Event hosts and shopping centres keep asking us for one machine that does two jobs: guide visitors and take their photos. I want a reception robot that rolls among guests, has a 32-inch portrait touch screen that children and adults can both use, and carries a camera in a head that turns 60° to each side and tilts 15° up and down. An operator walks with it and steers by hand remote. We'd sell about 150 a year, mid-priced. It works indoors, on hard floors and 1:12 ramps, at 0.6 m/s or more. It must stay put on a ramp with the power off, yet roll by hand when it's flat. Budget 120 W on average for four hours, with our own electrics at 24 V.

The owner brings the booth kit: a printer (275 × 366 × 170 mm, 12 kg, prints 152 × 102 mm), a 512 Wh power station (275 × 200 × 180 mm, 6 kg) and a mini computer (120 × 115 × 50 mm, 0.6 kg, VESA 75). Paper must be easy to change, and guests take the print themselves. On the head they'll want a 1 kg compact camera, on an ISO 518 shoe or a 1/4-20 thread. Everything travels in our standard flight case, 680 × 650 × 1,800 mm inside, with 40 mm of foam all round. Keep it under 80 kg with the kit in.

No wiring on show. It needs an emergency stop, and it must stop if the remote drops out. Children will poke the moving head, so finger gaps follow ISO 13854. Guests will lean on it too; tell me honestly how much push it stands. We assemble here and have a welder, a small machine shop and a paint line. Round us are sheet metal firms, moulders, foundries, plastics formers, printing bureaus and board makers.

## Design

## What the case, the ramp and the guests ask

The foam leaves 600 × 570 × 1,720 mm. That fixes the footprint, and so the stability of a tall machine. I size the drive for the full 80 kg, or 785 N.

- **Ramp pull:** 785 / 12 = 65 N, or 33 N a wheel. At a radius of 75 mm that is 2.5 N m a wheel, or 2.2 at the 72.5 kg that I expect.
- **Ramp foot:** the end casters touch the floor about 204 mm ahead of the drive axle and 236 behind it. Where the floor turns up at 1:12, a fixed middle wheel would hang 204 × 236 / 440 / 12 = 9 mm in the air.
- **Bump:** I take 300 N on one drive wheel.
- **Energy:** 120 W × 4 h = 480 Wh.

## Choosing the layout

| Question | Chosen | Alternative, and why it loses |
|---|---|---|
| Drive wheels | two in the middle on sprung arms, seven casters round them | bolted rigidly, they hang 9 mm clear at the ramp's foot and lose all drive |
| Gearbox | helical and bevel, with a spring-applied brake | a self-locking worm holds the ramp, but a flat robot can't be rolled |
| Structure | welded tube frame and column | load-bearing shells would put screen and printer loads into the joint that opens for service |
| Outer body | front and rear formed halves | moulding needs very large tools for 150 sets a year |
| Head leads | up a hollow pan shaft, servo beside it | a servo on the pan axis fills the way; a slip ring isn't needed for 120° |

Printer, power station and battery sit low. The screen's centre is 990 mm up and it leans back 14°, so its glass runs from about 630 to 1,350 mm.

## Keeping grip without lifting the casters

Each arm trails 100 mm from pivot to axle, with a coil spring 44 mm from the pivot. The 3.2 mm wire, 26.8 mm mean diameter and six coils give 9.25 N/mm. With 19 mm of preload, the tyre gets 19 × 9.25 × 0.44 = 77 N, plus the drive unit's own weight. Most of the robot therefore stays on the casters. The arm moves 8° down and 9° up, or 13.9 and 15.6 mm at the wheel, which covers the 9 mm.

The motors give 4 N m rated against the 2.5 needed. A holding brake usually gets twice its load, so each has 0.17 N m on the motor, which the 30:1 gearbox makes 5.1 at the wheel; one of 0.1 would hold only 3. At 90 rpm a 150 mm wheel runs at 0.7 m/s. On the ramp the tyre needs a friction of 33 / 77 = 0.43 before the drive unit's weight is counted, and up to 0.54 at the ramp's foot, where the wheel drops 9 mm and the spring gives only 61 N: fine for dry rubber, doubtful in the wet. The springs need more preload, to be worked out against the weight left on the casters.

Two 6001 bearings in the arm carry the wheel, so its weight doesn't bend the gearbox. The 300 N bump acts 31 mm outside the outer one, and they stand 17.2 mm apart: 300 × 48.2 / 17.2 = 841 N on the outer, against a static rating of about 2,360. A pull knob releases both brakes by cable, and its switch keeps the drives off. A child could pull it on a ramp, so it sits behind the locked hatch, on the upper shelf's rear edge, and the operator carries the key. It ends 5 mm short of the hatch and pulls out by 10, so the hatch can't shut while the brakes are off.

## A column that outlasts a tipping push

The column is a 40 × 40 × 1.5 tube with a section modulus of 2,860 mm³. A backward push near the screen's top, 1.3 m up, should tip the robot at about 111 N. At the column's foot that is 111 × 0.675 = 75 N m, or 26 MPa. The wall under it matters more: the cross beam has 3 mm against 1.5 in the other tubes, because the cheeks press on its top face. I estimate 146 MPa there, in steel that yields at 235. A push on the head, 1.49 m up, tips the robot at 97 N but puts 84 N m on the column's foot, which raises the two stresses to 29 and about 163 MPa.

The screen hangs by four M6 heads in keyholes, so one person can tighten it from behind while it carries itself.

## Turning the head, keeping fingers out

**Pan.** A 44-tooth pinion drives a 66-tooth gear. The shaft's 16.25 mm bore takes a liner and the leads. Its two 6805 bearings stand 54 mm apart. The 97 N push at tilt-axis height acts 154 mm above the upper one and puts 97 × 154 / 54 = 277 N on the lower and 374 N on the upper, light work against a static rating of about 2,600 N. The servo's rated 3 N m becomes 4.5 at the neck before losses; I use 2. A pin in a slot stops the neck about 6° past its range.

**Tilt.** The head weighs about 1.4 kg, with its centre 22 mm ahead of the axis and 38 above. With 1 kg centred 50 mm above the shoe, a full nod asks about 0.8 N m of a servo rated at 3. The servo carries one side and a flanged bearing the other. The cradle meets the yoke at 18°.

**Gaps.** Two shrouds curved about the tilt axis run 2 mm from the head's slot, so no finger enters. Under the chin I go the other way and keep it open: the neck's foot slopes down to the front, which leaves about 27 mm at the hard stop. That is the 25 that a finger needs, and 2 for the scatter of the parts.

## Materials and processes for 150 a year

| Pieces | Material | Process, and what it asks |
|---|---|---|
| Chassis, 5 mm; cheeks, crossbars, sills | steel S235 | laser, some bent; powder coat |
| Column frame | steel S235 | sawn tube, welded in a jig; vents in closed tubes |
| Shelves | steel DC01 | laser and bend; shims take up the weldment's error |
| Swing arms | aluminium 6061-T6 | milled, both bearings in one bore |
| Pan housing and shaft | aluminium 6061-T6 | turned |
| Wheel shafts, pins, pinion | steel C45 | turned; the pinion hobbed |
| Screen pan, hatch, seam strips | aluminium 5052-H32 | laser, pan and strips also bent; the pan saves mass high up |
| Front and rear shells, shoulder cap | ABS | vacuum formed; 3° draft on the halves, wide screw holes |
| Visor | acrylic | vacuum formed and routed |
| Head shell, neck, print tray | PA12 | powder printed and painted; hollows without a tool |
| Ears, eyes, face rim | PA12 | powder printed, left natural to glow |

Display, gear motors, servos, casters, battery, camera, sensor and switches are bought.

## Two supplies and hidden leads

A 24 V, 15 Ah battery (360 Wh) feeds drives, servos and lights. The owner's 512 Wh station feeds screen, computer and printer, so motor peaks can't pull the computer down. Display, video board and computer take 69 W, or 276 Wh in four hours, which leaves 236 Wh for the hub, printing and losses. If all of the other 51 W came from the battery, that would be 204 Wh.

Leads rise in front of the shelves and along the column. Everything in the rear shell runs through one plug and a service loop. The stop button cuts drive and servo power and sets the brakes; the computer stays on.

## Assembly and the owner's access

Casters, battery, board and drive units go on the chassis first, then the column, shelves and pan unit. The front shell and screen follow, then the owner's computer, power station and printer, the rear shell and the head. Screws from below would tie the computer to its shelf for good, so a strap holds it, with the buckle toward the hatch. To change it, the owner takes out the power station, opens the strap and reaches over the computer to its plugs; there are 160 mm of room above it. The open hatch leaves 291 mm of width, so the 275 mm printer slides out. Prints leave through a 170 mm slot on to a tray that rises 7° outward, so they don't slide off. The face is held by magnets and pulls off without tools.

## Verdict on the brief

| Target | Result |
|---|---|
| Foamed case, 600 × 570 × 1,720 | met by the robot: 584 over the seam screws, 560, 1,690 with the head sunk forward on its stop; the outriggers travel in there too, and room for them beside its narrow top is still to be shown |
| Under 80 kg with kit | not shown yet: budget 63.6 kg, estimate from the pieces 72.5, which leaves 7.5 for the outriggers and the other changes; to be weighed with them |
| 0.6 m/s, 1:12 ramp | met by calculation: 0.7 m/s, 4 N m against 2.5; wet grip doubtful until the springs have more preload, then to be tested |
| Stays on a ramp, rolls when flat | holding met by calculation: 5.1 N m against 2.5, twice the load; wet grip is as doubtful here as in driving, so grip is to be tested with the stronger springs, and hand force too |
| 120 W for four hours, 24 V | energy met by calculation, heavy printing to be tested; the average isn't shown: display, video board, computer, lights, brakes and fan take up to 104 W, so driving, servos, hub and printing have to be added up; 24 V missed in part: display, video board and USB hub run on the station's 12 V |
| Head 60° and 15° each way | met; stops at about 66° and 18° |
| 1 kg on shoe or thread | servo: met, 0.8 N m against 3; the seats in the printed shell are to be tested |
| Screen for children and adults | 630 to 1,350 mm up; to be tried with users |
| Owner's kit, paper, prints | sizes met by bays, hatch and slot; the computer comes out through the hatch too, after the power station; that and the paper change are to be tried |
| No wiring on show | missed in part: hidden at a guest's eye level, but the floor lights' leads run open under the chassis, and plug collars show in the gap behind the screen; both need covers, the one clear of the swinging casters, the other shaped to the gap |
| ISO 13854 | about 27 mm under the chin, 2 more than the 25 asked; to be gauged |
| Emergency stop, lost remote | both provided for; to be tested |
| Mid-priced, 150 a year | not costed: the pieces have to be priced at 150 sets a year, and we need your target price |

**Push.** This is the weak spot. At 1.3 m, on a level floor, I estimate that it goes over at 111 N backward, 97 sideways and 88 forward. Without printer and power station these fall to 89, 71 and 59 N. On the head, 1.49 m up, all are an eighth lower: 97, 85 and 77 N with them, 78, 62 and 51 without. What the yoke, the head's stops and the servos stand when a guest leans there has to be worked out before release. The far casters lift earlier still. The case allows hardly any wider stance, so the operator must stay beside it. The one range sensor looks only ahead, which is another reason. But nobody can hold it once it goes, so outriggers that come off for the case must widen the stance. Their reach has to be worked out for a leaning guest and for an emergency stop on the 5.1 N m brakes, without the kit and on the ramp, where the arms may then need more travel and the springs still more preload; the cross beam must then stand the harder push too. Range sensors must cover the sides and back too.

May the display, video board and hub stay on 12 V? On the battery, all but the computer could take (120 − 25) × 4 = 380 Wh, over its 360.

The model that follows doesn't have these changes yet. Outriggers, cross beam, sensors, springs and covers must be put right before it's released.

design.py (build123d, millimetres) builds the pieces and their assembly, and ends with product, the parts list, where each made piece names the folder of its shop programs. Part 1 of 4:

FILE: design.py
"""Roaming photo-booth and guide robot: two sprung drive wheels, a 32-inch touch screen and a pan and tilt camera head."""

import functools
import math
from bisect import bisect
from itertools import accumulate

from build123d import *


def sin(degrees):
    return math.sin(math.radians(degrees))


def cos(degrees):
    return math.cos(math.radians(degrees))


def tan(degrees):
    return sin(degrees) / cos(degrees)


def grid(xs, ys):
    return [(x, y) for x in xs for y in ys]


def four(x, y):
    return grid((-x, x), (-y, y))


def ring(radius, count, start=45):
    return [(radius * cos(start + 360 * k / count), radius * sin(start + 360 * k / count)) for k in range(count)]


SIDES = (1, -1)  # right (+x) and left, as a guest sees them
CLEAR = {3: 3.4, 4: 4.5, 5: 5.5, 6: 6.6, 8: 9}  # ISO 273 clearance holes
CLINCH_HOLE = {3: 4.2, 4: 5.4, 5: 6.4, 6: 8.7}  # seats of self-clinching nuts and standoffs
INSERT_L = {3: 4, 4: 6}  # heat-set inserts, in a hole of d + 1
BOND = 0.1  # glue line
PRESS, BEARING_PRESS = 0.02, 0.01  # reamed under a pin, and under a bearing
LEAD_IN, EDGE = 0.5, 0.3  # chamfers
END_PLAY = 0.2  # of each stack of bearings, spacer and circlip
COUNTERSINK = 6.8  # ISO 10642 M3

# ---- Body: a bell of two formed halves that meet at y = 0
SKIRT_Z, SHOULDER_Z = 48, 1310
SHELL_WALL, SHELL_DRAFT, SEAM_GAP = 3, 3, 0.4
BACK_Y, BACK_Z, BACK_LEAN = 266, 150, 7  # the flat of the back, which takes hatch and switches
SIDE_X, SIDE_Z, SIDE_LEAN = 281, 230, 7.75  # the flanks run straight from here to the shoulders


def back_y(z):
    return BACK_Y - (z - BACK_Z) * tan(BACK_LEAN)


def side_x(z):
    return SIDE_X - (z - SIDE_Z) * tan(SIDE_LEAN)


# z, half width, reach to the front, fullness of the front, half width of the flat back, reach to the back, fullness of its corners; the end rows are trimmed off
BODY_ROWS = [
    (28, 262, 245, 3, 178, 243, 3), (48, 272, 254, 3, 182, 252, 3), (85, 285, 266, 3, 186, 264, 3), (120, 289, 270, 3, 188, 269, 3), (150, 289, 271, 3, 188, back_y(150), 3),
    (230, side_x(230), 267, 2.9, 188, back_y(230), 2.8), (380, side_x(380), 251, 2.7, 182, back_y(380), 2.4), (500, side_x(500), 238, 2.6, 177, back_y(500), 2.2), (620, side_x(620), 222, 2.6, 172, back_y(620), 2.1),
    (900, side_x(900), 166, 2.6, 132, back_y(900), 2.1), (1200, side_x(1200), 95, 2.6, 66, back_y(1200), 2.1), (1310, side_x(1310), 68, 2.6, 46, back_y(1310), 2.1), (1335, side_x(1335), 62, 2.6, 42, back_y(1335), 2.1),
]
SONAR_Z, SONAR_PITCH, SONAR_HOLE, SONAR_SCREWS = 246, 33, 24, 74
SEAM_STRIP, SEAM_STRIP_T, SEAM_STRIP_Z, SEAM_FOLD = (36, 880), 2, 740, 5  # a folded strip laps each seam from inside
SEAM_SCREW_VS, SEAM_SCREW_Y, SHELL_SCREW_HOLE = (-400, 0, 400), 11, 6  # the wide holes take up the scatter of forming and welding
TOP_SCREW_Z, TONGUE_W, TONGUE_END = 1297, 20, 8  # the pan bridge's tongues take the top of each half
POST_HOLE, PLUG_HOLE = 36, 30  # behind the screen

# ---- Back of the body
OPENING_W, OPENING_ZS, OPENING_R = 300, (178, 760), 12  # opens on power station, printer, fuses and RCD
HATCH_Z, HATCH_GAP = sum(OPENING_ZS) / 2, 1.5
HATCH_W, HATCH_H = OPENING_W - 2 * HATCH_GAP, round((OPENING_ZS[1] - OPENING_ZS[0]) / cos(BACK_LEAN)) - 2 * HATCH_GAP
HINGE_X, HINGE_VS, HINGE_LEAF, HINGE_AXIS = (OPENING_W - HATCH_GAP) / 2, (-170, 170), (19, 50, 1.5), 3
HINGE_HOLES, HATCH_SWING = four(12, 15), 161
BUMPER_D, BUMPER_TIP, BUMPER_H = 20, 16.8, 15  # the open hatch lies on it
BUMPER_AT = (HINGE_X - BUMPER_TIP / 2 + (HINGE_AXIS + (BUMPER_H - HINGE_AXIS) * cos(HATCH_SWING)) / sin(HATCH_SWING), HINGE_VS[0])
LOCK_X, LOCK_V, LOCK_D, LOCK_FLATS, LOCK_PLAY = -118, 10, 19, 16, 0.2  # the double-D cut-out of a 19 mm cam lock
LOCK_CAM_Z, LOCK_CAM_T, LOCK_SQUARE = -2 * SHELL_WALL - 0.2, 2, 7
STOP_STRIP, STOP_STRIP_X = (26, 400), -154
SLOT_V, SLOT, SLOT_R = -33, (170, 18), 4  # print slot for prints of 152 x 102
SLOT_EDGE = SLOT_V - SLOT[1] / 2
CHUTE_T, CHUTE_L, CHUTE_FLANGE = 1, 29, 18  # chute and tray make one floor, square to the hatch, so a print can't slide off
PRINT_TRAY, PRINT_TRAY_FLOOR, PRINT_TRAY_R, PRINT_TRAY_ROUND, PRINT_TRAY_WALL = (196, 36, 32), 18, 14, 5, 3  # it stays inside the skirt's outline
CHUTE_SCREWS = grid((-70, 70), (SLOT_EDGE - PRINT_TRAY_FLOOR / 2,))
HATCH_VENTS, HATCH_VENT = grid((-46, 46), range(-258, -190, 12)), (80, 5)
FAN_Z, FAN, FAN_T, GUARD_T, FAN_HOLES = 830, 80, 25, 2, four(35.75, 35.75)  # 80 mm fan, holes 71.5
FAN_SLOTS, FAN_SLOT_W = [(-30, 36), (-20, 56), (-10, 66), (0, 70), (10, 66), (20, 56), (30, 36)], 5
BUTTON_AT, SWITCH_AT, SOCKET_AT, RECEIVER_AT = (0, 1000), (-85, FAN_Z), (85, FAN_Z), (0, 1120)
PANEL_HOLE, BUTTON_TRAVEL = 22.5, 4  # IEC 60947-5-1, 22 mm

# ---- Casters
CASTER_D, CASTER_W, CASTER_TRAIL, CASTER_H = 40, 16, 14, 53
CASTERS = [(-146, -189), (0, -218), (146, -189), (-228, 108), (228, 108), (-180, 222), (180, 222)]  # the side and rear pairs stand as far out as the skirt allows
CASTER_PLATE, CASTER_PLATE_T, CASTER_HOLES, CASTER_RACE = 44, 2, four(16, 16), (CASTER_H - 9.5, CASTER_H - 5.5)

# ---- Chassis and drive units
CHASSIS_T, CHASSIS_CORNERS = 5, [(254, -245, 175), (254, 112, 200), (228, 247, 48)]  # x, y and radius, on the right
BATTERY_WINDOW = (124, 140)
DECK_Z = CASTER_H + CHASSIS_T
WINDOW_MOUTH, WINDOW_R = 160, 5
WINDOW = [(88, -44), (188, -44), *grid((188, 260), (-WINDOW_MOUTH / 2,)), *grid((260, 188), (WINDOW_MOUTH / 2,)), (188, 48), (88, 48)]  # open to the edge, so that a wheel slides off
GLOW_STRIP = (80, 10, 2)
GLOW_HALF = [(205, -150, 55), (60, -165, 180), (60, 188, 0), (193, 132, 90)]  # x, y and heading of the right-hand floor strips
GLOW_STRIPS = [*GLOW_HALF, *[(-x, y, 180 - turn) for x, y, turn in GLOW_HALF]]
WHEEL_D, WHEEL_W, TRACK = 150, 36, 420
AXLE_Z = WHEEL_D / 2
ARM_X, ARM_T, ARM_BOSS, ARM_NECK, ARM_FILLET = 154, 32, 66, 18, 8
ARM_L, SPRING_ARM, ARM_POST_HOLE = 100, 44, 15  # the arms trail: from the pivot back to the axle, and to the spring
ARM_POST_X = ARM_L - SPRING_ARM - 1  # the hole follows the post as the wheel rises
ARM_DROP, ARM_RISE = 8, 9  # degrees: 13.9 at the wheel, and 15.6 until the buffer begins to give; the foot and the crest of a 1:12 ramp take 9
PIVOT_Y, SPRING_Y = -ARM_L, SPRING_ARM - ARM_L
AXLE_D, AXLE_BEARING, AXLE_BEARING_W, ARM_LIP, ARM_LIP_D = 12, 28, 8, 3, 22  # 6001
MOTOR_HOLES, MOTOR_THREAD_L, MOTOR_PILOT, MOTOR_PILOT_H = ring(32.5, 4), 11, 55, 2  # gearbox face: four M6 on PCD 65, pilot 55
ARM_RECESS, RETAINER = 3.6, (MOTOR_PILOT - 0.5, 23, 1.5)  # the pilot traps a ring that keeps the bearings in
AXLE_BEARING_ZS = (ARM_RECESS + END_PLAY, ARM_T - ARM_LIP - AXLE_BEARING_W)
GEARBOX_DS, GEARBOX_W, MOTOR_RISE, MOTOR_D, MOTOR_END = (80, 56), 62, 30, 52, 155  # round the output and round the bevel wheel, which lies level with the motor
BRAKE_D, BRAKE_L, BRAKE_LEVER = 50, 22, 37
HUB_Z = TRACK / 2 - WHEEL_W / 2 - ARM_X
SHAFT_ENDS, SHAFT_COLLAR, SHAFT_THREAD_L = (-36, HUB_Z + WHEEL_W - 6.5), 16, 12
AXLE_GROOVE = (11.5, 1.1)  # DIN 471, 12 x 1
AXLE_GROOVE_Z = AXLE_BEARING_ZS[0] - 1 - END_PLAY  # its far flank
KEY, KEY_L, KEY_SEAT, KEY_ZS = 4, 20, 2.5, (-19, HUB_Z + 14)  # DIN 6885 A
PIVOT_D, BUSH_D, BUSH_L, BUSH_FLANGE = 10, 12, 9, (18, 1)
FORK_T, FORK_IN, FORK_L, FORK_SCREWS, FORK_DOWELS, DOWEL_D = 3, ARM_T + 2.6, 36, (-11, 11), (-9, 9), 4
PIVOT_GRIP = FORK_IN + 2 * FORK_T
PIVOT_GROOVE, PIVOT_GROOVE_Z = (8, 1.1), PIVOT_GRIP + 0.3  # DIN 6799, 8
SPRING_OD, SPRING_WIRE, SPRING_COILS, SPRING_FREE, SPRING_FITTED = 30, 3.2, 6, 69, 50  # 77 N and 1.8 N/mm at the wheel, which leaves 70% of the weight on the casters
SPRING_Z = AXLE_Z + ARM_NECK / 2
SPRING_CAP, SPRING_CAP_T, SPRING_STEM, SPRING_SHANK = 31, 4, 22, 10
BUFFER_D, BUFFER_BORE, BUFFER_H = 21, 9.8, 10  # stretched over the shank, against the stem
BUFFER_GAP = (SPRING_ARM + BUFFER_D / 2) * tan(ARM_RISE) + ARM_NECK / 2 * (1 / cos(ARM_RISE) - 1)
SPRING_STEM_L = round(SPRING_FITTED - BUFFER_GAP - BUFFER_H, 1)
SPRING_POST_L = SPRING_Z + SPRING_FITTED - DECK_Z
SILL_T, SILL_X, SILL_L, SILL_ZS = 4, 252, 240, (66, 92)  # a plate on edge across each wheel's window; it closes the chassis there, and carries the shells
SILL_FOOT = (35, 24)
SILL_SCREWS = [(228, way * (SILL_L - SILL_FOOT[1]) / 2) for way in SIDES]
SILL_TAB_W, SILL_TAB_X, SILL_TAB_ZS, SILL_TAB_SCREW_Z = 34, 282.7, (98, 152), 141
BATTERY, BATTERY_Y, PAD_T, PAD_SQUEEZED = (166, 180, 77), 100, 3, 2
FLOOR_LEAD, FLOOR_LEAD_HOLE = (0, -33), 16
CLAMP_T, CLAMP_W, CLAMP_PLAY, CLAMP_SCREWS = 1.5, 60, 0.2, grid((-18, 18), (-107, 107))
TRAY_Y, TRAY_T, TRAY_H, TRAY_W, TRAY_L, TRAY_SCREWS = -131, 1.5, 14, 176, 166, four(103, 60)
STANDOFF_L = 8
BOARD, BOARD_R, BOARD_T, BOARD_HOLE, BOARD_HOLES = (160, 160), 3, 1.6, 3.2, grid((-74, -25, 25, 74), (-74, -24, 74))
BOARD_Z = DECK_Z + TRAY_H - TRAY_T + STANDOFF_L
PLUG_PITCH = 2.5  # JST XH
PLUGS = {
    "battery": (0, 71), "left motor": (-52, 71), "right motor": (52, 71), "left encoder": (-74, 23), "right encoder": (74, 23), "left brake": (-74, -12), "right brake": (74, -12), "computer": (-74, 1), "release": (74, 2),
    "sonar": (-12, -23), "receiver": (15, -23), "stop": (38, -23), "fan": (51, -23), "charger": (62, -23),
    "floor light": (-62, -73), "edge light": (-50, -73), "head light": (-14, -73), "pan servo": (40, -73), "tilt servo": (52, -73),
}

# ---- Welded column and shelves
TUBE, TUBE_WALL = 25, 1.5
LEG_X, LEG_YS, LEG_TOP = 165, (-135, 150), 600
LEGS = grid((-LEG_X, LEG_X), LEG_YS)
FOOT, FOOT_T, LEG_HOLE, LEG_ACCESS = 30, 8, 7, 12
LEG_Z = DECK_Z + FOOT_T
RAIL_L, BAY_W = LEG_YS[1] - LEG_YS[0] + TUBE, 2 * LEG_X - TUBE
BEAM_W, COLUMN, COLUMN_Z, COLUMN_TOP = 60, 40, LEG_TOP + TUBE, 1222
BEAM_WALL = 3  # the column stands on the beam's top face
VENT_D, VENT_AT = 4, 30
CHEEK_T, CROSSBAR, CROSSBAR_RISE = 3, (230, 40, 8), 6
KEYHOLE, KEYHOLE_DROP = 12, 11  # the screen hangs by the heads of its four screws
TOP_PLATE, TOP_PLATE_T, TOP_SCREWS = (140, 76), 3, four(59, 25)
SHELF_ZS, SHELF_T, SHELF_YS, SHELF_SKIRT, SHELF_LIP, SHELF_SCREW_DROP = (185, 400), 1.2, (-178, 206), 25, 15, 15
SHELF_PLAY, SHIM = 1, 16  # on each side, between skirt and leg; slotted shims, picked to suit the weldment, fill it at the screws
SHELF_W = BAY_W - 2 * SHELF_PLAY
RELEASE_AT, RELEASE_HOLE = (124, -14), 8.5  # the brakes' release, in the upper shelf's rear skirt
RELEASE_KNOB, RELEASE_KNOB_ZS, RELEASE_TAIL, RELEASE_SWITCH = 18, (14, 22), 24, (16, 16, 16)  # the knob ends 5 short of the locked hatch
SERVICE_WINDOW, SERVICE_WINDOW_AT = (104, 110), (27, -40)  # a hand's way to the battery's plug and the front screws of its clamp
TIE_HOLES, TIE_HOLE = [(x, 9) for x in range(-70, 71, 20)], 4  # in the front lip, for the harness
STRAP_X, STRAP_W, STRAP_T = 104, 25, 1.5
PRINTER, PRINTER_Y = (275, 366, 170), 14
STATION, STATION_Y = (275, 200, 180), 70
STRAP_YS = [y + way * (size[1] + STRAP_T) / 2 for size, y in ((PRINTER, PRINTER_Y), (STATION, STATION_Y)) for way in SIDES]
COMPUTER, COMPUTER_AT, COMPUTER_HOLES = (120, 115, 50), (-88, -104), four(37.5, 37.5)  # VESA 75
COMPUTER_STRAP_X, COMPUTER_STRAP_YS = -75, [COMPUTER_AT[1] + way * (COMPUTER[1] + STRAP_T) / 2 for way in SIDES]  # between its leads
HUB, HUB_AT = (100, 40, 22), (75, -120)
PLATE, PLATE_T, PLATE_Z = (280, 144), 2, 738  # carries the booth's electrics, behind the column
UNITS_AT = {"shell socket": (-84, 42), "charge isolator": (84, 42), "relay socket": (-84, -32), "fuse block": (84, -32)}  # the lower row faces the hatch
FUSE_BLOCK, RELAY_SOCKET, ISOLATOR = (50, 34), (60, 45), (60, 28)
UNIT_SCREWS, UNIT_FLANGE, UNIT_W, SOCKET_WINDOW = [(-45, 0), (45, 0)], (102, 3), 76, (70, 22)
SOCKET, PLUG_L, PLUG_NOSE_L, PLUG_LATCH = (29, 24), 42, 14, (12, 10)

# ---- Screen unit: x to the right, y up, z out of the glass
SCREEN_Y, SCREEN_Z, SCREEN_LEAN = -200, 990, 14
SCREEN, SCREEN_R, LIT = (456, 762), 20, (393, 698)
LIGHT_W, LIGHT_T, LIGHT_ROUND = 8, 10, 3
SCREEN_T, FRAME_T, FRAME_GAP, GLASS_T = 45, 3, 2, 3
DISPLAY, DISPLAY_BACK = (420, 724), -25
PAN_T, PAN_FLANGE, FRAME_SCREW_Z = 1.5, 22, -32
FRAME_SCREW_YS, FRAME_SCREW_XS = (-300, -100, 100, 300), (70, 190)
LAMP_SHOE, LAMP_SHOE_FLOOR = (32, 29.5, 8), 4.5  # on the upper corners, each under the frame's outer screw
VESA, POST_D, POST_L = 100, 20, 40  # VESA 200 x 200, M6
CARRIER_T, CARRIER_L, CARRIER_W, CARRIER_FEET, CARRIER_SCREW_Y = 1.5, 620, 32, four(27, 250), 290
VIDEO_AT, VIDEO_HOLES = (0, -190), four(48, 24)
TOUCH_AT, TOUCH_HOLES = (0, 170), [(-26, 0), (26, 0)]
SPEAKERS_AT, SPEAKER_HOLES = [(175, -270), (-175, -270)], [(0, -50), (0, 50)]
STANDOFFS = [(x + u, y + v) for (x, y), holes in [(VIDEO_AT, VIDEO_HOLES), (TOUCH_AT, TOUCH_HOLES), *((at, SPEAKER_HOLES) for at in SPEAKERS_AT)] for u, v in holes]
PAN_VENTS, PAN_VENT = [(x, y + k) for x, y in SPEAKERS_AT for k in range(-32, 33, 8)] + grid((-175, 175), range(250, 315, 8)), (28, 3)
PORTS = {"Supply": (58, -40), "Video": (58, 6), "Touch": (58, 52)}  # 22 mm panel sockets in its back, beside the column
PORT_NOSE, PORT_NOSE_ZS, PORT_THREAD_L, PORT_BACK, PORT_L, PORT_PLUG_L = 18, (2, 8), 9, 19, 16, 50
CROSSBAR_Z = -SCREEN_T - POST_L

# ---- Neck
NECK_FOOT_W, NECK_FOOT_TOP, NECK_W, NECK_SEAM = 114, 1371, 88, (1, 2)  # the seam over the foot: depth and height
NECK_DEPTH, NECK_R, NECK_TOP, NECK_WALL, NECK_SCREW_Z = 52, 16, 1428, 2.5, 1400
NECK_FOOT_R, NECK_SLOPE_Y, NECK_DISC, NECK_DISC_ZS, NECK_EDGE = 20, 14, 120, (1346.5, 1353.5), 2  # the foot turns with the neck and is no deeper than it, so the chin stays 27 over what lies below: 25 for a finger (ISO 13854), and 2 for scatter
SHROUD_RS, SHROUD_GAP = {-1: 95, 1: 79}, 2  # shrouds about the tilt axis close the head's slot in front and behind
GUARD_TAB, GUARD_TOP, GUARD_SCREWS = 40, -48, [(-14, -53), (14, -53)]  # from the tilt axis
WELL_TOP, LIP_ENDS = -56, {-1: (-66, -92), 1: (75, -72)}  # the slot's walls, and where the chamfers of its lips run out

# ---- Shoulders: a formed cap, a quarter ellipse in section
CAP_GAP, CAP_TOP, CAP_WALL, CAP_HOLE = 1.5, 1345, 2.3, 56
CAP_FLANGE, CAP_SCREWS = (80, 30, 3), ring(34, 4, 0)
CAP_Z = SHOULDER_Z + CAP_GAP
CAP_RIM, CAP_CROWN = (134, 68, 46, back_y(CAP_Z)), (80, 54, 24, 72)  # half width, front, half width of the flat back, back
CAP_FROM, CAP_TO = 20, 82  # degrees of the ellipse between rim and crown

# ---- Pan and tilt mechanism
PAN_RANGE, TILT_RANGE, PAN_OVERRUN, TILT_OVERRUN = 60, 15, 5, 3
BRIDGE_T, BRIDGE_W, BRIDGE_YS = 3, 86, (-40, 104)
BRIDGE_Z, HOUSING_Z = COLUMN_TOP + TOP_PLATE_T, 1275
HOUSING_H = CAP_TOP - HOUSING_Z
HOUSING_D, HOUSING_FLANGE, HOUSING_FLANGE_T, HOUSING_PILOT, HOUSING_LIP, HOUSING_LIP_D = 54, 76, 8, 38, 3, 34.6  # the lip passes the shaft's DIN 471 circlip, spread
HOUSING_HOLES, HOUSING_TAPS, HOUSING_THREAD_L = ring(33, 4), ring(23.25, 4), 7
PAN_D, PAN_BEARING, PAN_BEARING_W, PAN_BORE = 25, 37, 7, 16.25  # 6805
LINER_D, LINER_WALL, LINER_PROUD = 16, 1, 1.5  # keeps the twisting leads off the shaft's metal
PAN_BEARING_ZS = (HOUSING_LIP, HOUSING_H - 13)
HOUSING_GROOVE, PAN_GROOVE = (39, 1.6), (23.9, 1.3)  # DIN 472, 37 x 1.5; DIN 471, 25 x 1.2
PAN_GROOVE_Z = PAN_BEARING_ZS[0] - 1.2 - END_PLAY  # its far flank
PAN_SHOULDER, PAN_FLANGE_D, PAN_FLANGE_ZS, PAN_PILOT = 27, 46, (91, 97), 20
YOKE_HOLES = ring(17, 4)
MODULE, GEAR_TEETH, PINION_TEETH, GEAR_T, BACKLASH = 1, 66, 44, 8, 0.15
GEAR_BORE, GEAR_HUB, GEAR_HUB_L, FLAT_DEPTH, FLAT_L = PAN_D + 0.03, 38, 10, 0.5, 7
PINION_Y = MODULE * (GEAR_TEETH + PINION_TEETH) / 2
SERVO, SERVO_NOSE, SERVO_HOLES = (33.5, 58.5, 44), 13.75, grid((-12, 12), (14, 39))
HORN_D, HORN_HOLE, HORN_H, HORN_HOLES, HORN_PILOT = 22, 23, 6, ring(7.5, 4), 8
GEAR_Z = -HORN_H - GEAR_T
PAN_END = GEAR_Z - GEAR_HUB_L
PIN_D, PAN_PIN_R = 5, 24.5
TILT_Z, YOKE_T, YOKE_IN, YOKE_W = 1490, 4, 52, 40
YOKE_Z = HOUSING_Z + PAN_FLANGE_ZS[1]
CRADLE_T, CRADLE_IN, CRADLE_BACK, CRADLE_NOSE, CRADLE_TOP = 3, YOKE_IN + 2 * HORN_H, 35, 20, 72
TILT_STOP = TILT_RANGE + TILT_OVERRUN  # the cradle's back meets both arms of the yoke: their tops one way, its own lower edge the other
YOKE_RISE = (CRADLE_BACK - CRADLE_T - YOKE_W / 2 * cos(TILT_STOP)) / sin(TILT_STOP)
CRADLE_DROP = ((CRADLE_BACK - CRADLE_T) * cos(TILT_STOP) - YOKE_W / 2) / sin(TILT_STOP)
IDLER_D, IDLER_BEARING, IDLER_W, IDLER_FLANGE, IDLER_L, IDLER_HEAD = 8, 16, 5, (18, 1.1), 7, (10, 5)  # F688
IDLER_SHANK = IDLER_D - 0.01
HEAD_SCREWS = grid((-14, 14), (42, 62))
BRACKET_T, BRACKET_W, BRACKET_Z, CAMERA_Y, CAMERA = 2, 44, 26, -56, (50, 36, 50)

# ---- Head, about the tilt axis; rows: y, half width, top, chin, height of the widest line, fullness above and below it
FACE_Y, RIM_T, HEAD_WALL, HEAD_FLANGE = -70, 9, 2.5, 13
FACE = (113, 160, -91, 22, 2.6, 2.9)
HEAD_ROWS = [(FACE_Y, *FACE), (-40, 115, 167, -93, 22, 2.55, 2.9), (-8, 115.5, 170, -93, 22, 2.5, 2.8)]
HEAD_DOME, HEAD_POLE = 108, 35
VISOR_Y, VISOR_T = FACE_Y - RIM_T, 1.7
VISOR_ROW, VISOR_BULGE, VISOR_POLE = (VISOR_Y, 105, 150, -79, 22, 2.6, 2.9), 36, 30
CREST, CREST_AT = (76, 92, 100), (0, 2, 93)
EAR_D, EAR_X, EAR_TIP, EAR_AT, EAR_WALL = 90, 100, 140, (-8, 50), 2
EAR_SCREWS = [(-34, 0), (34, 0)]
EYE_X, EYE_Z, EYE_R, EYE_W, EYE_BRIDGE = 54, 65, 15.5, 3.5, 10
LENS_Z, DISH_D, DISH_BORE, LENS_D, LENS_Y = -9, 60, 45, 42, -103
EYE_BACK, RING_D, RING_T, RING_LIFT, RING_HOLE, RING_HOLES = -93, 38, 1, 3, 2.4, [(0, -8), (0, 8)]  # light boards
EYE_CHANNEL, RIM_CHANNEL, GLOW_WALL = 6, (3, 7), 2  # hollows that leave the light only a thin wall to pass
MAGNET, MAGNETS = (8, 3), grid((-75, 75), (-53, 114))
RIM_LEAD = (FACE[0] - 5, FACE[3])
CONTACT, CONTACT_Z, CONTACT_LUG, CONTACT_TAILS, CONTACT_PITCH = (20, 6, 3), 136, (28, 14), (13, 4), 2.54  # spring pins feed the eyes, so that no lead ties the face to the head
SPIGOT_L, SPIGOT_LEAD_IN, FINGER_NOTCH = 4.5, 1.5, (20, 4, 6)
SHOE, SHOE_AT, SHOE_SCREWS, SHOE_FLANGE, SHOE_BOSS = (42, 36, 14), (0, 28, 181), [(-15.5, 0), (15.5, 0)], 6, 22  # stands just proud of the crest
SHOE_SLOT, SHOE_MOUTH, SHOE_LIP, SHOE_STOP, SHOE_THREAD_Y = (18.6, 2), 12.5, 1.5, -7, 6  # ISO 518 slot, closed in front, with a 1/4-20 thread in its floor

UPRIGHT = Plane(origin=(0, 0, 0), x_dir=(0, 0, 1), z_dir=(0, 1, 0))  # rows run up
FORWARD = Plane(origin=(0, 0, 0), x_dir=(0, 1, 0), z_dir=(0, 0, 1))  # rows run front to back
ON_SCREEN = Location((0, SCREEN_Y, SCREEN_Z), (90 - SCREEN_LEAN, 0, 0))
ON_HOUSING, ON_HEAD, FLIP = Pos(0, 0, HOUSING_Z), Pos(0, 0, TILT_Z), Rot(180, 0, 0)
ON_PAN_SERVO = Pos(0, PINION_Y, HOUSING_Z) * Rot(0, 180, 0)
ON_TILT_SERVO = Location(Plane((YOKE_IN / 2, 0, TILT_Z), x_dir=(0, -1, 0), z_dir=(1, 0, 0)))
ON_PLATE = Location(Plane((0, COLUMN / 2 + PLATE_T, PLATE_Z), x_dir=(-1, 0, 0), z_dir=(0, 1, 0)))
LOW, HIGH = (Align.CENTER, Align.CENTER, Align.MIN), (Align.CENTER, Align.CENTER, Align.MAX)


def facing(origin, way):
    """A place whose z points that way."""
    return Location(Plane(origin, z_dir=way))


def on_back(x, z):
    """On the flat of the back: z out, y up, x to the right for one who stands behind."""
    return Location(Plane((-x, back_y(z), z), x_dir=(-1, 0, 0), z_dir=(0, cos(BACK_LEAN), sin(BACK_LEAN))))


def on_arm(side):
    """On a swing arm's inner face: z out along the axle, x toward the pivot."""
    return Location(Plane((side * ARM_X, 0, AXLE_Z), x_dir=(0, -1, 0), z_dir=(side, 0, 0)))


def on_seam(way):
    """On the inside of the right (1) or left (-1) seam: z out, y up."""
    skin = Plane((way * side_x(SEAM_STRIP_Z), 0, SEAM_STRIP_Z), x_dir=(0, way, 0), z_dir=(way * cos(SIDE_LEAN), 0, sin(SIDE_LEAN)))
    return Location(skin.offset(-SHELL_WALL - 0.05))


def on_ear(side):
    return Location(Plane((side * EAR_X, *EAR_AT), x_dir=(0, side, 0), z_dir=(side, 0, 0)))


def on_face(x, y, z):
    """In the head: z forward, y up."""
    return Pos(x, y, z) * Rot(90, 0, 0)


ON_HATCH = on_back(0, HATCH_Z)
HINGES = [ON_HATCH * Pos(HINGE_X, v) for v in HINGE_VS]
ON_LOCK = ON_HATCH * Pos(LOCK_X, LOCK_V)
HINGE_SCREWS = [hinge * Pos(x, y) for way in SIDES for hinge in HINGES for x, y in HINGE_HOLES if x * way > 0]  # four in the shell, then four in the hatch
FRAME_SCREWS = [facing((SCREEN[0] / 2, y, FRAME_SCREW_Z), (1, 0, 0)) for y in FRAME_SCREW_YS] + [facing((x, way * SCREEN[1] / 2, FRAME_SCREW_Z), (0, way, 0)) for x in FRAME_SCREW_XS for way in SIDES]
SHELF_SCREWS = [Location(Plane((math.copysign(SHELF_W / 2, x), y, -SHELF_SCREW_DROP), x_dir=(0, x, 0), z_dir=(x, 0, 0))) for x, y in LEGS]
ON_CONTACT = on_face(0, FACE_Y, CONTACT_Z)
ON_RELEASE = facing((RELEASE_AT[0], SHELF_YS[1], RELEASE_AT[1]), (0, 1, 0))
STRIP_NUTS = [Pos(0, v) * Rot(0, way * SEAM_FOLD, 0) * Pos(way * SEAM_SCREW_Y, 0) for way in SIDES for v in SEAM_SCREW_VS]  # on the strip's outer faces
SILL_TAPS = [facing((SILL_TAB_X + SILL_T / 2, way * SEAM_SCREW_Y, SILL_TAB_SCREW_Z), (1, 0, 0)) for way in SIDES]
ON_SILLS = [Rot(0, 0, 0), Rot(0, 0, 180)]


# ======== Features that many pieces share


def drill(points, d, depth, at=Location()):
    """Holes from the plane of at, down against its z."""
    with Locations(*[at * (p if isinstance(p, Location) else Pos(*p)) for p in points]):
        Cylinder(d / 2, depth, align=HIGH, mode=Mode.SUBTRACT)


def through(points, d, at=Location(), reach=10):
    drill(points, d, 2 * reach, at * Pos(0, 0, reach))


def open_rims(face, least=0):
    """A plate's outline, and its cut-outs that are longer than least: the edges that a hand meets."""
    return [face.outer_wire(), *(rim for rim in face.inner_wires() if max(rim.bounding_box().size) > least)]


def break_edges(rims):
    chamfer([edge for rim in rims for edge in rim.edges()], EDGE)


def insert_seats(places, d):
    """The seat of a heat-set insert, and room for the screw's tip behind it."""
    drill([p * Pos(0, 0, 1) for p in places], d + 1, INSERT_L[d] + 1)
    drill(places, d + 0.2, INSERT_L[d] + 3)


def bent(points, t):
    """The section of a strip of thickness t along these corners of its middle line, bent at an inside radius of t."""
    corners = [Vector(*p) for p in points]
    ways = [(b - a).normalized() for a, b in zip(corners, corners[1:])]
    left, right, inside, outside = [], [], [], []
    for corner, a, b in zip(corners, [ways[0], *ways], [*ways, ways[-1]]):
        mitre = Vector(-(a + b).Y, (a + b).X) * (t / 2 / (1 + a.dot(b)))
        left.append(corner + mitre)
        right.append(corner - mitre)
        if turn := round(a.cross(b).Z, 6):
            inside.append(corner + mitre * math.copysign(1, turn))
            outside.append(corner - mitre * math.copysign(1, turn))
    face = Face(Wire.make_polygon(right + left[::-1]))
    for spots, radius in ((inside, t), (outside, 2 * t)):
        face = face.fillet_2d(radius, [v for v in face.vertices() if any((Vector(v) - p).length < 1e-6 for p in spots)])
    return face


def hat(width, height, span, t):
    """A hat section on z = 0: width and height over its crown, span over its feet."""
    x, top = (width - t) / 2, height - t / 2
    return bent([(-span / 2, t / 2), (-x, t / 2), (-x, top), (x, top), (x, t / 2), (span / 2, t / 2)], t)


def channel(width, height, t):
    """A U on z = 0, open upward, by its outside sizes."""
    x = (width - t) / 2
    return bent([(-x, height), (-x, t / 2), (x, t / 2), (x, height)], t)


def lathe_section(points):
    """Half the section of a turned piece, from its (radius, z) corners."""
    return Plane.XZ * Face(Wire.make_polygon(points))


def arc_slot(radius, width, middle, half_angle):
    with BuildSketch() as slot:
        SlotArc(Edge.make_circle(radius, start_angle=middle - half_angle, end_angle=middle + half_angle), width)
    return slot.sketch


def gear_outline(teeth):
    """Involute teeth of 20 degrees, one of them on +x."""
    pitch = MODULE * teeth / 2
    base, root, tip = pitch * cos(20), pitch - 1.25 * MODULE, pitch + MODULE
    involute = lambda r: math.degrees(math.tan(a := math.acos(base / r)) - a)
    half = lambda r: math.degrees((math.pi * MODULE / 2 - BACKLASH) / 2 / pitch) + involute(pitch) - involute(r)
    polar = lambda r, angle: Vector(r * cos(angle), r * sin(angle))
    edges = []
    for middle in (360 * k / teeth for k in range(teeth)):
        rising, falling = ([polar(r, middle + way * half(r)) for r in (root, pitch, tip)] for way in (-1, 1))
        edges += [Edge.make_three_point_arc(*rising), Edge.make_line(rising[-1], falling[-1]), Edge.make_three_point_arc(*falling[::-1]),
                  Edge.make_line(falling[0], polar(root, middle + 360 / teeth - half(root)))]
    return Face(Wire(edges))


# ======== Sculpted bodies


def arch(x, half, rise, n, mid=0, flat=0, draft=0):
    """Half an outline across X at x, from +half over the crown to -half. n: 2 an ellipse, 3 full; flat: half the width of a straight crown."""
    lean = tan(draft) * abs(rise)
    fine = [Vector(x, flat + (half - flat - lean * sin(t) ** (2 / n)) * cos(t) ** (2 / n), mid + rise * sin(t) ** (2 / n)) for t in (k / 2 for k in range(180))]
    fine.append(Vector(x, flat, mid + rise))
    run = [0, *accumulate((b - a).length for a, b in zip(fine, fine[1:]))]
    spots = [(bisect(run, s) - 1, s) for s in (run[-1] * k / 8 for k in range(1, 8))]
    right = [fine[0], *(fine[i] + (fine[i + 1] - fine[i]) * ((s - run[i]) / (run[i + 1] - run[i])) for i, s in spots), fine[-1]]
    left = [Vector(p.X, -p.Y, p.Z) for p in reversed(right)]
    up, down, across = (v.normalized() * (run[-1] / 8) for v in (Vector(0, -lean, rise), Vector(0, -lean, -rise), Vector(0, -1, 0)))
    spline = lambda points, *ways: Edge.make_spline(points, ways, parameters=list(range(len(points))), scale=False)
    return [spline(right, up, across), Edge.make_line(right[-1], left[0]), spline(left, across, down)] if flat else [spline(right + left[1:], up, down)]


def even(rows, count):
    """Rows at even steps, on curves that pass through the given ones and never overshoot them."""
    steps = [math.hypot(b[0] - a[0], max(abs(b[1] - a[1]), abs(b[2] - a[2]))) for a, b in zip(rows, rows[1:])]
    rates = [[(v - u) / h for u, v in zip(a, b)] for a, b, h in zip(rows, rows[1:], steps)]
    slopes = [rates[0], *([2 * p * q / (p + q) if p * q > 0 else 0 for p, q in zip(a, b)] for a, b in zip(rates, rates[1:])), rates[-1]]
    out = []
    for i in range(count):
        s, k = i * sum(steps) / (count - 1), 0
        while k < len(steps) - 1 and s > steps[k]:
            s, k = s - steps[k], k + 1
        t, h = s / steps[k], steps[k]
        out.append([(1 + 2 * t) * (1 - t) ** 2 * a + t * (1 - t) ** 2 * h * p + t * t * (3 - 2 * t) * b + t * t * (t - 1) * h * q for a, b, p, q in zip(rows[k], rows[k + 1], slopes[k], slopes[k + 1])])
    return out


def body_arch(side, z, half, front, n, flat, rear, rear_n):
    return arch(z, half, -front, n, draft=SHELL_DRAFT) if side < 0 else arch(z, half, rear, rear_n, flat=flat, draft=SHELL_DRAFT)


@functools.cache
def half_body(side, wall=0, past=0):
    """The front (-1) or rear (1) half of the bell, or the room inside that wall, which runs on past the seam."""
    rows, sections = even(BODY_ROWS, 44), []
    for k, (z, _, _, n, flat, _, rear_n) in enumerate(rows):
        a, b = rows[max(k - 1, 0)], rows[min(k + 1, len(rows) - 1)]
        half, front, rear = (rows[k][i] - wall * math.hypot(1, (b[i] - a[i]) / (b[0] - a[0])) for i in (1, 2, 5))
        foot = [(z, way * (half + past * tan(SHELL_DRAFT)), -side * past) for way in (-1, 1)] if past else []
        corners = [(z, -half, 0), *foot, (z, half, 0)]
        sections.append(UPRIGHT * Wire(body_arch(side, z, half, front, n, flat - wall / 4, rear, rear_n) + [Edge.make_line(p, q) for p, q in zip(corners, corners[1:])]))
    return Solid.make_loft(sections)


def on_skin(side, start, way):
    """Where a line from inside meets the skin of that half, with z square to the skin."""
    point, normal = max(half_body(side).find_intersection_points(Axis(start, way)), key=lambda hit: hit[0].dot(Vector(way)))
    return facing(point, normal * math.copysign(1, normal.dot(Vector(way))))


@functools.cache
def on_sonar():
    skin = Plane(on_skin(-1, (0, 0, SONAR_Z), (0, -1, 0)))
    return Location(Plane(skin.origin, x_dir=(1, 0, 0), z_dir=(0, skin.z_dir.Y, skin.z_dir.Z)))


@functools.cache
def sonar_screws():
    places = [Plane(on_sonar() * Pos(way * SONAR_SCREWS / 2, 0, -20)) for way in SIDES]
    return [facing(on_skin(-1, p.origin, p.z_dir).position, p.z_dir) for p in places]


@functools.cache
def top_screw(side):
    skin = Plane(on_skin(side, (0, 0, TOP_SCREW_Z), (0, side, 0)))
    return Location(Plane((0, skin.origin.Y, TOP_SCREW_Z), x_dir=(-side, 0, 0), z_dir=(0, skin.z_dir.Y, skin.z_dir.Z)))


@functools.cache
def seam_screws(side):
    """The washers of that half's screws along both seams, each square to its thread: two on the sills, then six on the strips."""
    threads = [(sill * tap, 0.4) for sill in ON_SILLS for tap in SILL_TAPS] + [(on_seam(way) * nut, 0.2) for way in SIDES for nut in STRIP_NUTS]
    return [facing(on_skin(side, at.position, Plane(at).z_dir).position, Plane(at).z_dir) * Pos(0, 0, tilt) for at, tilt in threads if at.position.Y * side > 0]


@functools.cache
def shoulders(wall=0):
    """The cap, or the room inside that wall. It runs on below the rim."""
    rise = (CAP_TOP - CAP_Z) / (sin(CAP_TO) - sin(CAP_FROM))
    sections = []
    for angle in range(CAP_TO - 78, CAP_TO + 1, 6):
        half, front, flat, rear = (crown + ((rim - crown) / cos(CAP_FROM) - less) * cos(angle) for rim, crown, less in zip(CAP_RIM, CAP_CROWN, (wall, wall, 0, wall)))
        row = (CAP_Z - rise * sin(CAP_FROM) + (rise - wall) * sin(angle), half, front, BODY_ROWS[-1][3], flat, rear, BODY_ROWS[-1][6])
        sections.append(UPRIGHT * Wire(body_arch(-1, *row) + body_arch(1, *row)))
    return Solid.make_loft(sections)


def inset(row, wall):
    y, half, top, chin, *rest = row
    return (y, half - wall, top - wall, chin + wall, *rest)


def oval(y, half, top, chin, mid, above, below):
    return FORWARD * Wire(arch(y, half, top - mid, above, mid) + arch(y, half, chin - mid, below, mid))


def face_band(y, outer, inner):
    """A flat ring at y, between two insets of the face's outline."""
    return Face(oval(*inset((y, *FACE), outer)), [oval(*inset((y, *FACE), inner))])


def dome(row, depth, pole):
    """Rows that close this one over depth, toward the height pole."""
    y, half, top, chin, mid, above, below = row
    return [(y + depth * math.sqrt(1 - f * f), half * f, *(pole + (z - pole) * f for z in (top, chin, mid)), 2 + (above - 2) * f, 2 + (below - 2) * f)
            for f in (0.995, 0.98, 0.93, 0.87, 0.8, 0.7, 0.6, 0.5, 0.4, 0.3, 0.2, 0.1)]


@functools.cache
def head_body(wall=0):
    rows = [inset(row, wall) for row in HEAD_ROWS]
    rows[0] = (FACE_Y + 2 * wall, *rows[0][1:])
    return Solid.make_loft([oval(*row) for row in even(rows + dome(rows[-1], HEAD_DOME - wall, HEAD_POLE)[1:], 22)])


@functools.cache
def visor_body(wall=0):
    """The visor's dome, or the room inside that wall. It runs on past the rim at 5 degrees of draft."""
    row = inset(VISOR_ROW, wall)
    skirt = inset((VISOR_Y + 10, *row[1:]), -10 * tan(5))
    return Solid.make_loft([oval(*r) for r in even(dome(row, wall - VISOR_BULGE, VISOR_POLE)[:0:-1] + [row, skirt], 24)])


# ======== Body shell


def shell_half(side):
    with BuildPart() as shell:
        add(half_body(side))
        with Locations((0, side * (200 + SEAM_GAP / 2), SKIRT_Z)):
            Box(700, 400, SHOULDER_Z - SKIRT_Z, align=LOW, mode=Mode.INTERSECT)
        add(half_body(side, SHELL_WALL, 1), mode=Mode.SUBTRACT)
    return shell.part


def shell_holes(side):
    """The drilled holes of that half: place and diameter."""
    screws = [(place, SHELL_SCREW_HOLE) for place in (top_screw(side), *seam_screws(side))]
    if side < 0:
        behind = lambda x, y: Plane(ON_SCREEN * Pos(x, y, CROSSBAR_Z))
        ways = [(behind(x, y + KEYHOLE_DROP / 2), POST_HOLE) for x, y in four(VESA, VESA)] + [(behind(*at), PLUG_HOLE) for at in PORTS.values()]
        return (screws + [(place, CLEAR[3]) for place in sonar_screws()] + [(on_sonar() * Pos(way * SONAR_PITCH / 2, 0), SONAR_HOLE) for way in SIDES]
                + [(facing(on_skin(-1, p.origin, p.z_dir).position, p.z_dir), d) for p, d in ways])
    screws += [(place, CLEAR[4]) for place in [*HINGE_SCREWS[:4], *(on_back(0, FAN_Z) * Pos(*p) for p in FAN_HOLES)]]
    return screws + [(on_back(*at), PANEL_HOLE) for at in (BUTTON_AT, SWITCH_AT, SOCKET_AT)]


def make_front_shell():
    with BuildPart() as shell:
        add(shell_half(-1))
        for place, d in shell_holes(-1):
            through([(0, 0)], d, place, 20)
    return shell.part


def make_rear_shell():
    with BuildPart() as shell:
        add(shell_half(1))
        with BuildSketch(Plane.XZ.offset(-150)):
            with Locations((0, HATCH_Z)):
                RectangleRounded(OPENING_W, OPENING_ZS[1] - OPENING_ZS[0], OPENING_R)
            for rise, length in FAN_SLOTS:
                with Locations((0, FAN_Z + rise)):
                    SlotOverall(length, FAN_SLOT_W)
        extrude(amount=-150, mode=Mode.SUBTRACT)
        for place, d in shell_holes(1):
            through([(0, 0)], d, place, 6)
    return shell.part


def make_seam_strip():
    """Both halves lie on it; its fold follows their draft and leads the rear half in."""
    (width, length), t = SEAM_STRIP, SEAM_STRIP_T
    ridge = -t / 2 / cos(SEAM_FOLD)
    edge = ridge - width / 2 * tan(SEAM_FOLD)
    with BuildPart() as strip:
        extrude(Plane.XZ * bent([(-width / 2, edge), (0, ridge), (width / 2, edge)], t), length / 2, both=True)
        drill(STRIP_NUTS, CLINCH_HOLE[4], t)
    return strip.part


def double_d(play=0):
    with BuildSketch() as outline:
        Circle((LOCK_D + play) / 2)
        Rectangle(LOCK_FLATS + play, 2 * LOCK_D, mode=Mode.INTERSECT)
    return outline.sketch


def hatch_blank():
    with BuildPart() as hatch:
        with BuildSketch():
            RectangleRounded(HATCH_W, HATCH_H, OPENING_R - HATCH_GAP)
            with Locations((0, SLOT_V)):
                RectangleRounded(*SLOT, SLOT_R, mode=Mode.SUBTRACT)
            with Locations(*HATCH_VENTS):
                SlotOverall(*HATCH_VENT, mode=Mode.SUBTRACT)
        extrude(amount=-SHELL_WALL)
        extrude(Pos(LOCK_X, LOCK_V) * double_d(LOCK_PLAY), -SHELL_WALL, mode=Mode.SUBTRACT)
        through(CHUTE_SCREWS + [(HINGE_X + x, v + y) for v in HINGE_VS for x, y in HINGE_HOLES if x < 0], CLEAR[4])
    return hatch.part


def make_hatch():
    """Its outline, vents and print slot are broken on both faces; the lock and the screws cover their holes."""
    with BuildPart() as hatch:
        add(hatch_blank())
        break_edges([rim for face in hatch.faces().filter_by(Plane.XY) for rim in open_rims(face, LOCK_D + 1)])
    return hatch.part


def make_hatch_stop():
    with BuildPart() as strip:
        with BuildSketch():
            RectangleRounded(*STOP_STRIP, 3)
        extrude(amount=-SHELL_WALL)
    return strip.part


def make_print_chute():
    """Inside the hatch: leads the print from the printer to the slot."""
    floor, face = SLOT_EDGE - CHUTE_T / 2, -CHUTE_T / 2
    with BuildPart() as chute:
        extrude(Plane.YZ * bent([(SLOT_EDGE - CHUTE_FLANGE, face), (floor, face), (floor, -CHUTE_L)], CHUTE_T), SLOT[0] / 2, both=True)
        fillet(chute.edges().filter_by(Axis.Y).group_by(Axis.Z)[0], 10)
        through(CHUTE_SCREWS, CLEAR[4], reach=2)
    return chute.part


TRAY_INSERTS = [Pos(*p) * FLIP for p in CHUTE_SCREWS]


def make_print_tray():
    """Outside the hatch: a hollow ledge with two cheeks, rounded all over. The print waits on it."""
    (width, height, reach), wall = PRINT_TRAY, PRINT_TRAY_WALL
    with BuildPart() as tray:
        with BuildSketch() as outline:
            with Locations((0, SLOT_EDGE - PRINT_TRAY_FLOOR)):
                Rectangle(width, height, align=(Align.CENTER, Align.MIN))
            fillet(outline.vertices().group_by(Axis.Y)[0], PRINT_TRAY_R)
            with Locations((0, SLOT_EDGE)):
                RectangleRounded(SLOT[0], height, SLOT_R, align=(Align.CENTER, Align.MIN), mode=Mode.SUBTRACT)
            fillet(outline.vertices().group_by(Axis.Y)[-1], PRINT_TRAY_ROUND + 1)
        extrude(amount=reach)
        fillet(tray.edges().group_by(Axis.Z)[-1], PRINT_TRAY_ROUND)
        with BuildSketch():
            with Locations((0, SLOT_EDGE - PRINT_TRAY_FLOOR / 2)), GridLocations(43, 0, 3, 1):
                RectangleRounded(43 - wall, PRINT_TRAY_FLOOR - 2 * wall, wall)
        extrude(amount=reach - wall - 1, mode=Mode.SUBTRACT)
        insert_seats(TRAY_INSERTS, 4)
    return tray.part


# ======== Chassis and drive units


CHASSIS_TAPS = ([(x + u, y + v) for x, y in CASTERS for u, v in CASTER_HOLES] + [(x, TRAY_Y + y) for x, y in TRAY_SCREWS]
                + [(x, BATTERY_Y + y) for x, y in CLAMP_SCREWS] + [(side * x, y) for side in SIDES for x, y in SILL_SCREWS])  # M5
FORK_HOLES = [(side * (ARM_X + ARM_T / 2), PIVOT_Y + y) for side in SIDES for y in FORK_SCREWS]
DOWEL_HOLES, DOWEL_HOLE = [(side * (ARM_X + ARM_T / 2) + x, PIVOT_Y) for side in SIDES for x in FORK_DOWELS], DOWEL_D + 0.05

SPRING_HOLES = [(side * (ARM_X + ARM_T / 2), SPRING_Y) for side in SIDES]


def chassis_blank():
    with BuildPart() as chassis:
        with BuildSketch() as plate:
            Polygon(*[(side * x, y) for side in SIDES for x, y, _ in CHASSIS_CORNERS[::side]], align=None)
            for x, y, radius in CHASSIS_CORNERS:
                fillet([v for v in plate.vertices() if math.dist((abs(v.X), v.Y), (x, y)) < 0.01], radius)
            with Locations((0, BATTERY_Y)):
                RectangleRounded(*BATTERY_WINDOW, 30, mode=Mode.SUBTRACT)
        extrude(amount=CHASSIS_T)
        with BuildSketch() as windows:
            Polygon(*WINDOW, align=None)
            fillet(windows.vertices(), WINDOW_R)
            mirror(about=Plane.YZ)
        extrude(amount=CHASSIS_T, mode=Mode.SUBTRACT)
        fillet([e for e in chassis.edges().filter_by(Axis.Z) if abs(e.center().X) > SILL_X and math.isclose(abs(e.center().Y), WINDOW_MOUTH / 2)], WINDOW_R)
        through(LEGS, CLEAR[8])
        through(FORK_HOLES, CLEAR[5])
        through(DOWEL_HOLES, DOWEL_HOLE)
        through([FLOOR_LEAD], FLOOR_LEAD_HOLE)
        through(SPRING_HOLES, CLEAR[6])
        through(CHASSIS_TAPS, 5)
    return chassis.part


def make_chassis():
    """The robot is lifted by it and the floor lights' leads run under it, so its outline and window are broken on both faces."""
    with BuildPart() as chassis:
        add(chassis_blank())
        break_edges([rim for face in chassis.faces().filter_by(Plane.XY) for rim in open_rims(face, FLOOR_LEAD_HOLE + 1)])
    return chassis.part


def make_sill():
    """The right one; the left is the same, turned round."""
    (low, high), (jog, top), (foot_l, foot_w) = SILL_ZS, SILL_TAB_ZS, SILL_FOOT
    sole = DECK_Z + SILL_T / 2
    with BuildPart() as sill:
        with Locations((SILL_X, 0, low)):
            Box(SILL_T, SILL_L, high - low, align=LOW)
        extrude(Plane.XZ * bent([(SILL_X, low), (SILL_X, jog), (SILL_TAB_X, jog + SILL_TAB_X - SILL_X), (SILL_TAB_X, top)], SILL_T), SILL_TAB_W / 2, both=True)
        for _, y in SILL_SCREWS:
            extrude(Plane.XZ.offset(-y) * bent([(SILL_X, high), (SILL_X, sole), (SILL_X - foot_l, sole)], SILL_T), foot_w / 2, both=True)
        through(SILL_SCREWS, CLEAR[5], Pos(0, 0, sole), SILL_T)
        drill(SILL_TAPS, 4, SILL_T)
    return sill.part


def swing_arm_outline():
    with BuildSketch() as outline:
        RectangleRounded(ARM_BOSS, ARM_BOSS, ARM_FILLET)
        with Locations((ARM_L / 2, 0)):
            SlotCenterToCenter(ARM_L, ARM_NECK)
        fillet([v for v in outline.vertices() if abs(v.X - ARM_BOSS / 2) + abs(abs(v.Y) - ARM_NECK / 2) < 0.01], ARM_FILLET)
    return outline.sketch


def make_swing_arm():
    with BuildPart() as arm:
        extrude(swing_arm_outline(), ARM_T)
        through([(0, 0)], ARM_LIP_D, reach=ARM_T)
        drill([(0, 0)], AXLE_BEARING, ARM_T - ARM_LIP, FLIP)
        drill([(0, 0)], MOTOR_PILOT, ARM_RECESS, FLIP)
        through([(ARM_L, 0)], BUSH_D, reach=ARM_T)
        rims = arm.edges().filter_by(GeomType.CIRCLE).filter_by(lambda e: e.is_closed).group_by(Axis.Z)
        chamfer([*rims[0], rims[1].sort_by(SortBy.RADIUS)[0]], LEAD_IN)
        through(MOTOR_HOLES, CLEAR[6], reach=ARM_T)
        through([(ARM_POST_X, ARM_T / 2)], ARM_POST_HOLE, Location(Plane.XZ), ARM_NECK)
    return arm.part


def make_bearing_retainer():
    outside, inside, t = RETAINER
    with BuildPart() as retainer:
        Cylinder(outside / 2, t, align=LOW)
        through([(0, 0)], inside)
    return retainer.part


def sleeve(outside, inside, length):
    a, b = inside / 2, outside / 2
    with BuildPart() as part:
        revolve(lathe_section([(a, 0), (b - EDGE, 0), (b, EDGE), (b, length - EDGE), (b - EDGE, length), (a, length)]))
    return part.part


AXLE_SPACER = (AXLE_BEARING - 0.2, 24, AXLE_BEARING_ZS[1] - AXLE_BEARING_ZS[0] - AXLE_BEARING_W)
PAN_SPACER = (PAN_BEARING - 0.2, 34, PAN_BEARING_ZS[1] - PAN_BEARING_ZS[0] - PAN_BEARING_W)
SCREEN_POST = (POST_D, CLEAR[6], POST_L)


def make_axle_spacer():
    return sleeve(*AXLE_SPACER)


def make_wheel_shaft():
    r, (low, high), collar = AXLE_D / 2, SHAFT_ENDS, ARM_T - ARM_LIP
    with BuildPart() as shaft:
        revolve(lathe_section([(0, low), (r - LEAD_IN, low), (r, low + LEAD_IN), (r, collar), (SHAFT_COLLAR / 2, collar), (SHAFT_COLLAR / 2, HUB_Z), (r, HUB_Z), (r, high - LEAD_IN), (r - LEAD_IN, high), (0, high)]))
        with BuildSketch(Plane.XY.offset(AXLE_GROOVE_Z)):
            Circle(AXLE_D)
            Circle(AXLE_GROOVE[0] / 2, mode=Mode.SUBTRACT)
        extrude(amount=AXLE_GROOVE[1], mode=Mode.SUBTRACT)
        with BuildSketch(Plane.YZ.offset(r - KEY_SEAT)):
            with Locations(*[(0, z) for z in KEY_ZS]):
                SlotOverall(KEY_L, KEY, rotation=90)
        extrude(amount=KEY, mode=Mode.SUBTRACT)
        drill([(0, 0, high)], 5, SHAFT_THREAD_L)
        drill([(0, 0, high)], 4.2, SHAFT_THREAD_L + 3)
    return shaft.part


def make_pivot_fork():
    height = AXLE_Z - DECK_Z
    with BuildPart() as fork:
        extrude(Plane.XZ * channel(PIVOT_GRIP, height + 12, FORK_T), FORK_L / 2, both=True)
        fillet(fork.edges().filter_by(Axis.X).group_by(Axis.Z)[-1], 10)
        through([(0, height)], PIVOT_D, Location(Plane.YZ), PIVOT_GRIP)
        through([(0, y) for y in FORK_SCREWS], CLINCH_HOLE[5])
        through([(x, 0) for x in FORK_DOWELS], DOWEL_D - PRESS)
    return fork.part


PIVOT_PIN = (PIVOT_D - 0.05, PIVOT_GRIP + 4, 14, 2.5)  # shank and head


def make_pivot_pin():
    d, length, head, head_t = PIVOT_PIN
    with BuildPart() as pin:
        revolve(lathe_section([(0, -head_t), (head / 2, -head_t), (head / 2, 0), (d / 2, 0), (d / 2, length - LEAD_IN), (d / 2 - LEAD_IN, length), (0, length)]))
        with BuildSketch(Plane.XY.offset(PIVOT_GROOVE_Z)):
            Circle(d)
            Circle(PIVOT_GROOVE[0] / 2, mode=Mode.SUBTRACT)
        extrude(amount=PIVOT_GROOVE[1], mode=Mode.SUBTRACT)
    return pin.part


def make_spring():
    # the room that the coils take when fitted
    with BuildPart() as spring:
        Cylinder(SPRING_OD / 2, SPRING_FITTED, align=LOW)
        through([(0, 0)], SPRING_OD - 2 * SPRING_WIRE, reach=SPRING_FITTED)
    return spring.part


def make_spring_post():
    """Its cap bears on the spring, its stem guides it and backs the buffer, its shank stands on the chassis."""
    bore, stem, shank = CLEAR[6] / 2, SPRING_STEM / 2, SPRING_SHANK / 2
    with BuildPart() as post:
        revolve(lathe_section([(bore, -SPRING_CAP_T), (SPRING_CAP / 2, -SPRING_CAP_T), (SPRING_CAP / 2, 0), (stem, 0), (stem, SPRING_STEM_L - LEAD_IN), (stem - LEAD_IN, SPRING_STEM_L),
                               (shank, SPRING_STEM_L), (shank, SPRING_POST_L - EDGE), (shank - EDGE, SPRING_POST_L), (bore, SPRING_POST_L)]))
    return post.part


def make_battery_clamp():
    height, ear = BATTERY[2] + PAD_SQUEEZED + CLAMP_T, BATTERY[0] / 2 + CLAMP_PLAY + CLAMP_T
    with BuildPart() as clamp:
        extrude(Plane.YZ * hat(BATTERY[1] + 2 * (CLAMP_PLAY + CLAMP_T), height, 234, CLAMP_T), CLAMP_W / 2, both=True)
        extrude(Pos(0, 0, height) * FLIP * (Plane.XZ * channel(2 * ear, 25, CLAMP_T)), 20, both=True)
        through(CLAMP_SCREWS, CLEAR[5])
    return clamp.part


def make_battery_pad():
    """Squeezed by a third between clamp and battery."""
    with BuildPart() as pad:
        Box(CLAMP_W - 10, BATTERY[1] - 20, PAD_T, align=LOW)
    return pad.part


def make_board_tray():
    with BuildPart() as tray:
        extrude(Plane.XZ * hat(TRAY_W, TRAY_H, 226, TRAY_T), TRAY_L / 2, both=True)
        through(TRAY_SCREWS, CLEAR[5])
        through(BOARD_HOLES, CLINCH_HOLE[3], reach=TRAY_H)
    return tray.part


def make_motion_board():
    with BuildPart() as board:
        with BuildSketch():
            RectangleRounded(*BOARD, BOARD_R)
        extrude(amount=BOARD_T)
        through(BOARD_HOLES, BOARD_HOLE)
    return board.part


# ======== Column and shelves

LEG_L = LEG_TOP - LEG_Z
LEG_HOLE_ZS = [z - SHELF_SCREW_DROP - LEG_Z for z in SHELF_ZS]


def box_tube(width, depth, length, wall=TUBE_WALL):
    with BuildPart() as tube:
        with BuildSketch():
            RectangleRounded(width, depth, 2 * wall)
            RectangleRounded(width - 2 * wall, depth - 2 * wall, wall, mode=Mode.SUBTRACT)
        extrude(amount=length)
    return tube.part


def make_leg():
    """A shelf's screw bears on the inner wall; its head passes through the outer one, at +x."""
    with BuildPart() as leg:
        add(box_tube(TUBE, TUBE, LEG_L))
        through([(0, z) for z in LEG_HOLE_ZS], LEG_HOLE, Location(Plane.YZ), TUBE)
        drill([(0, z) for z in LEG_HOLE_ZS], LEG_ACCESS, TUBE / 2, Location(Plane.YZ.offset(TUBE / 2)))
    return leg.part


def make_side_rail():
    return box_tube(TUBE, TUBE, RAIL_L)


def vented_tube(width, depth, length, wall=TUBE_WALL):
    with BuildPart() as tube:
        add(box_tube(width, depth, length, wall))
        through([(0, VENT_AT)], VENT_D, Location(Plane.XZ), depth)
    return tube.part


def make_beam():
    return vented_tube(BEAM_W, TUBE, BAY_W, BEAM_WALL)


def make_column():
    return vented_tube(COLUMN, COLUMN, COLUMN_TOP - COLUMN_Z)


def make_foot():
    with BuildPart() as foot:
        with BuildSketch():
            RectangleRounded(FOOT, FOOT, 3)
        extrude(amount=FOOT_T)
        through([(0, 0)], 8)
    return foot.part
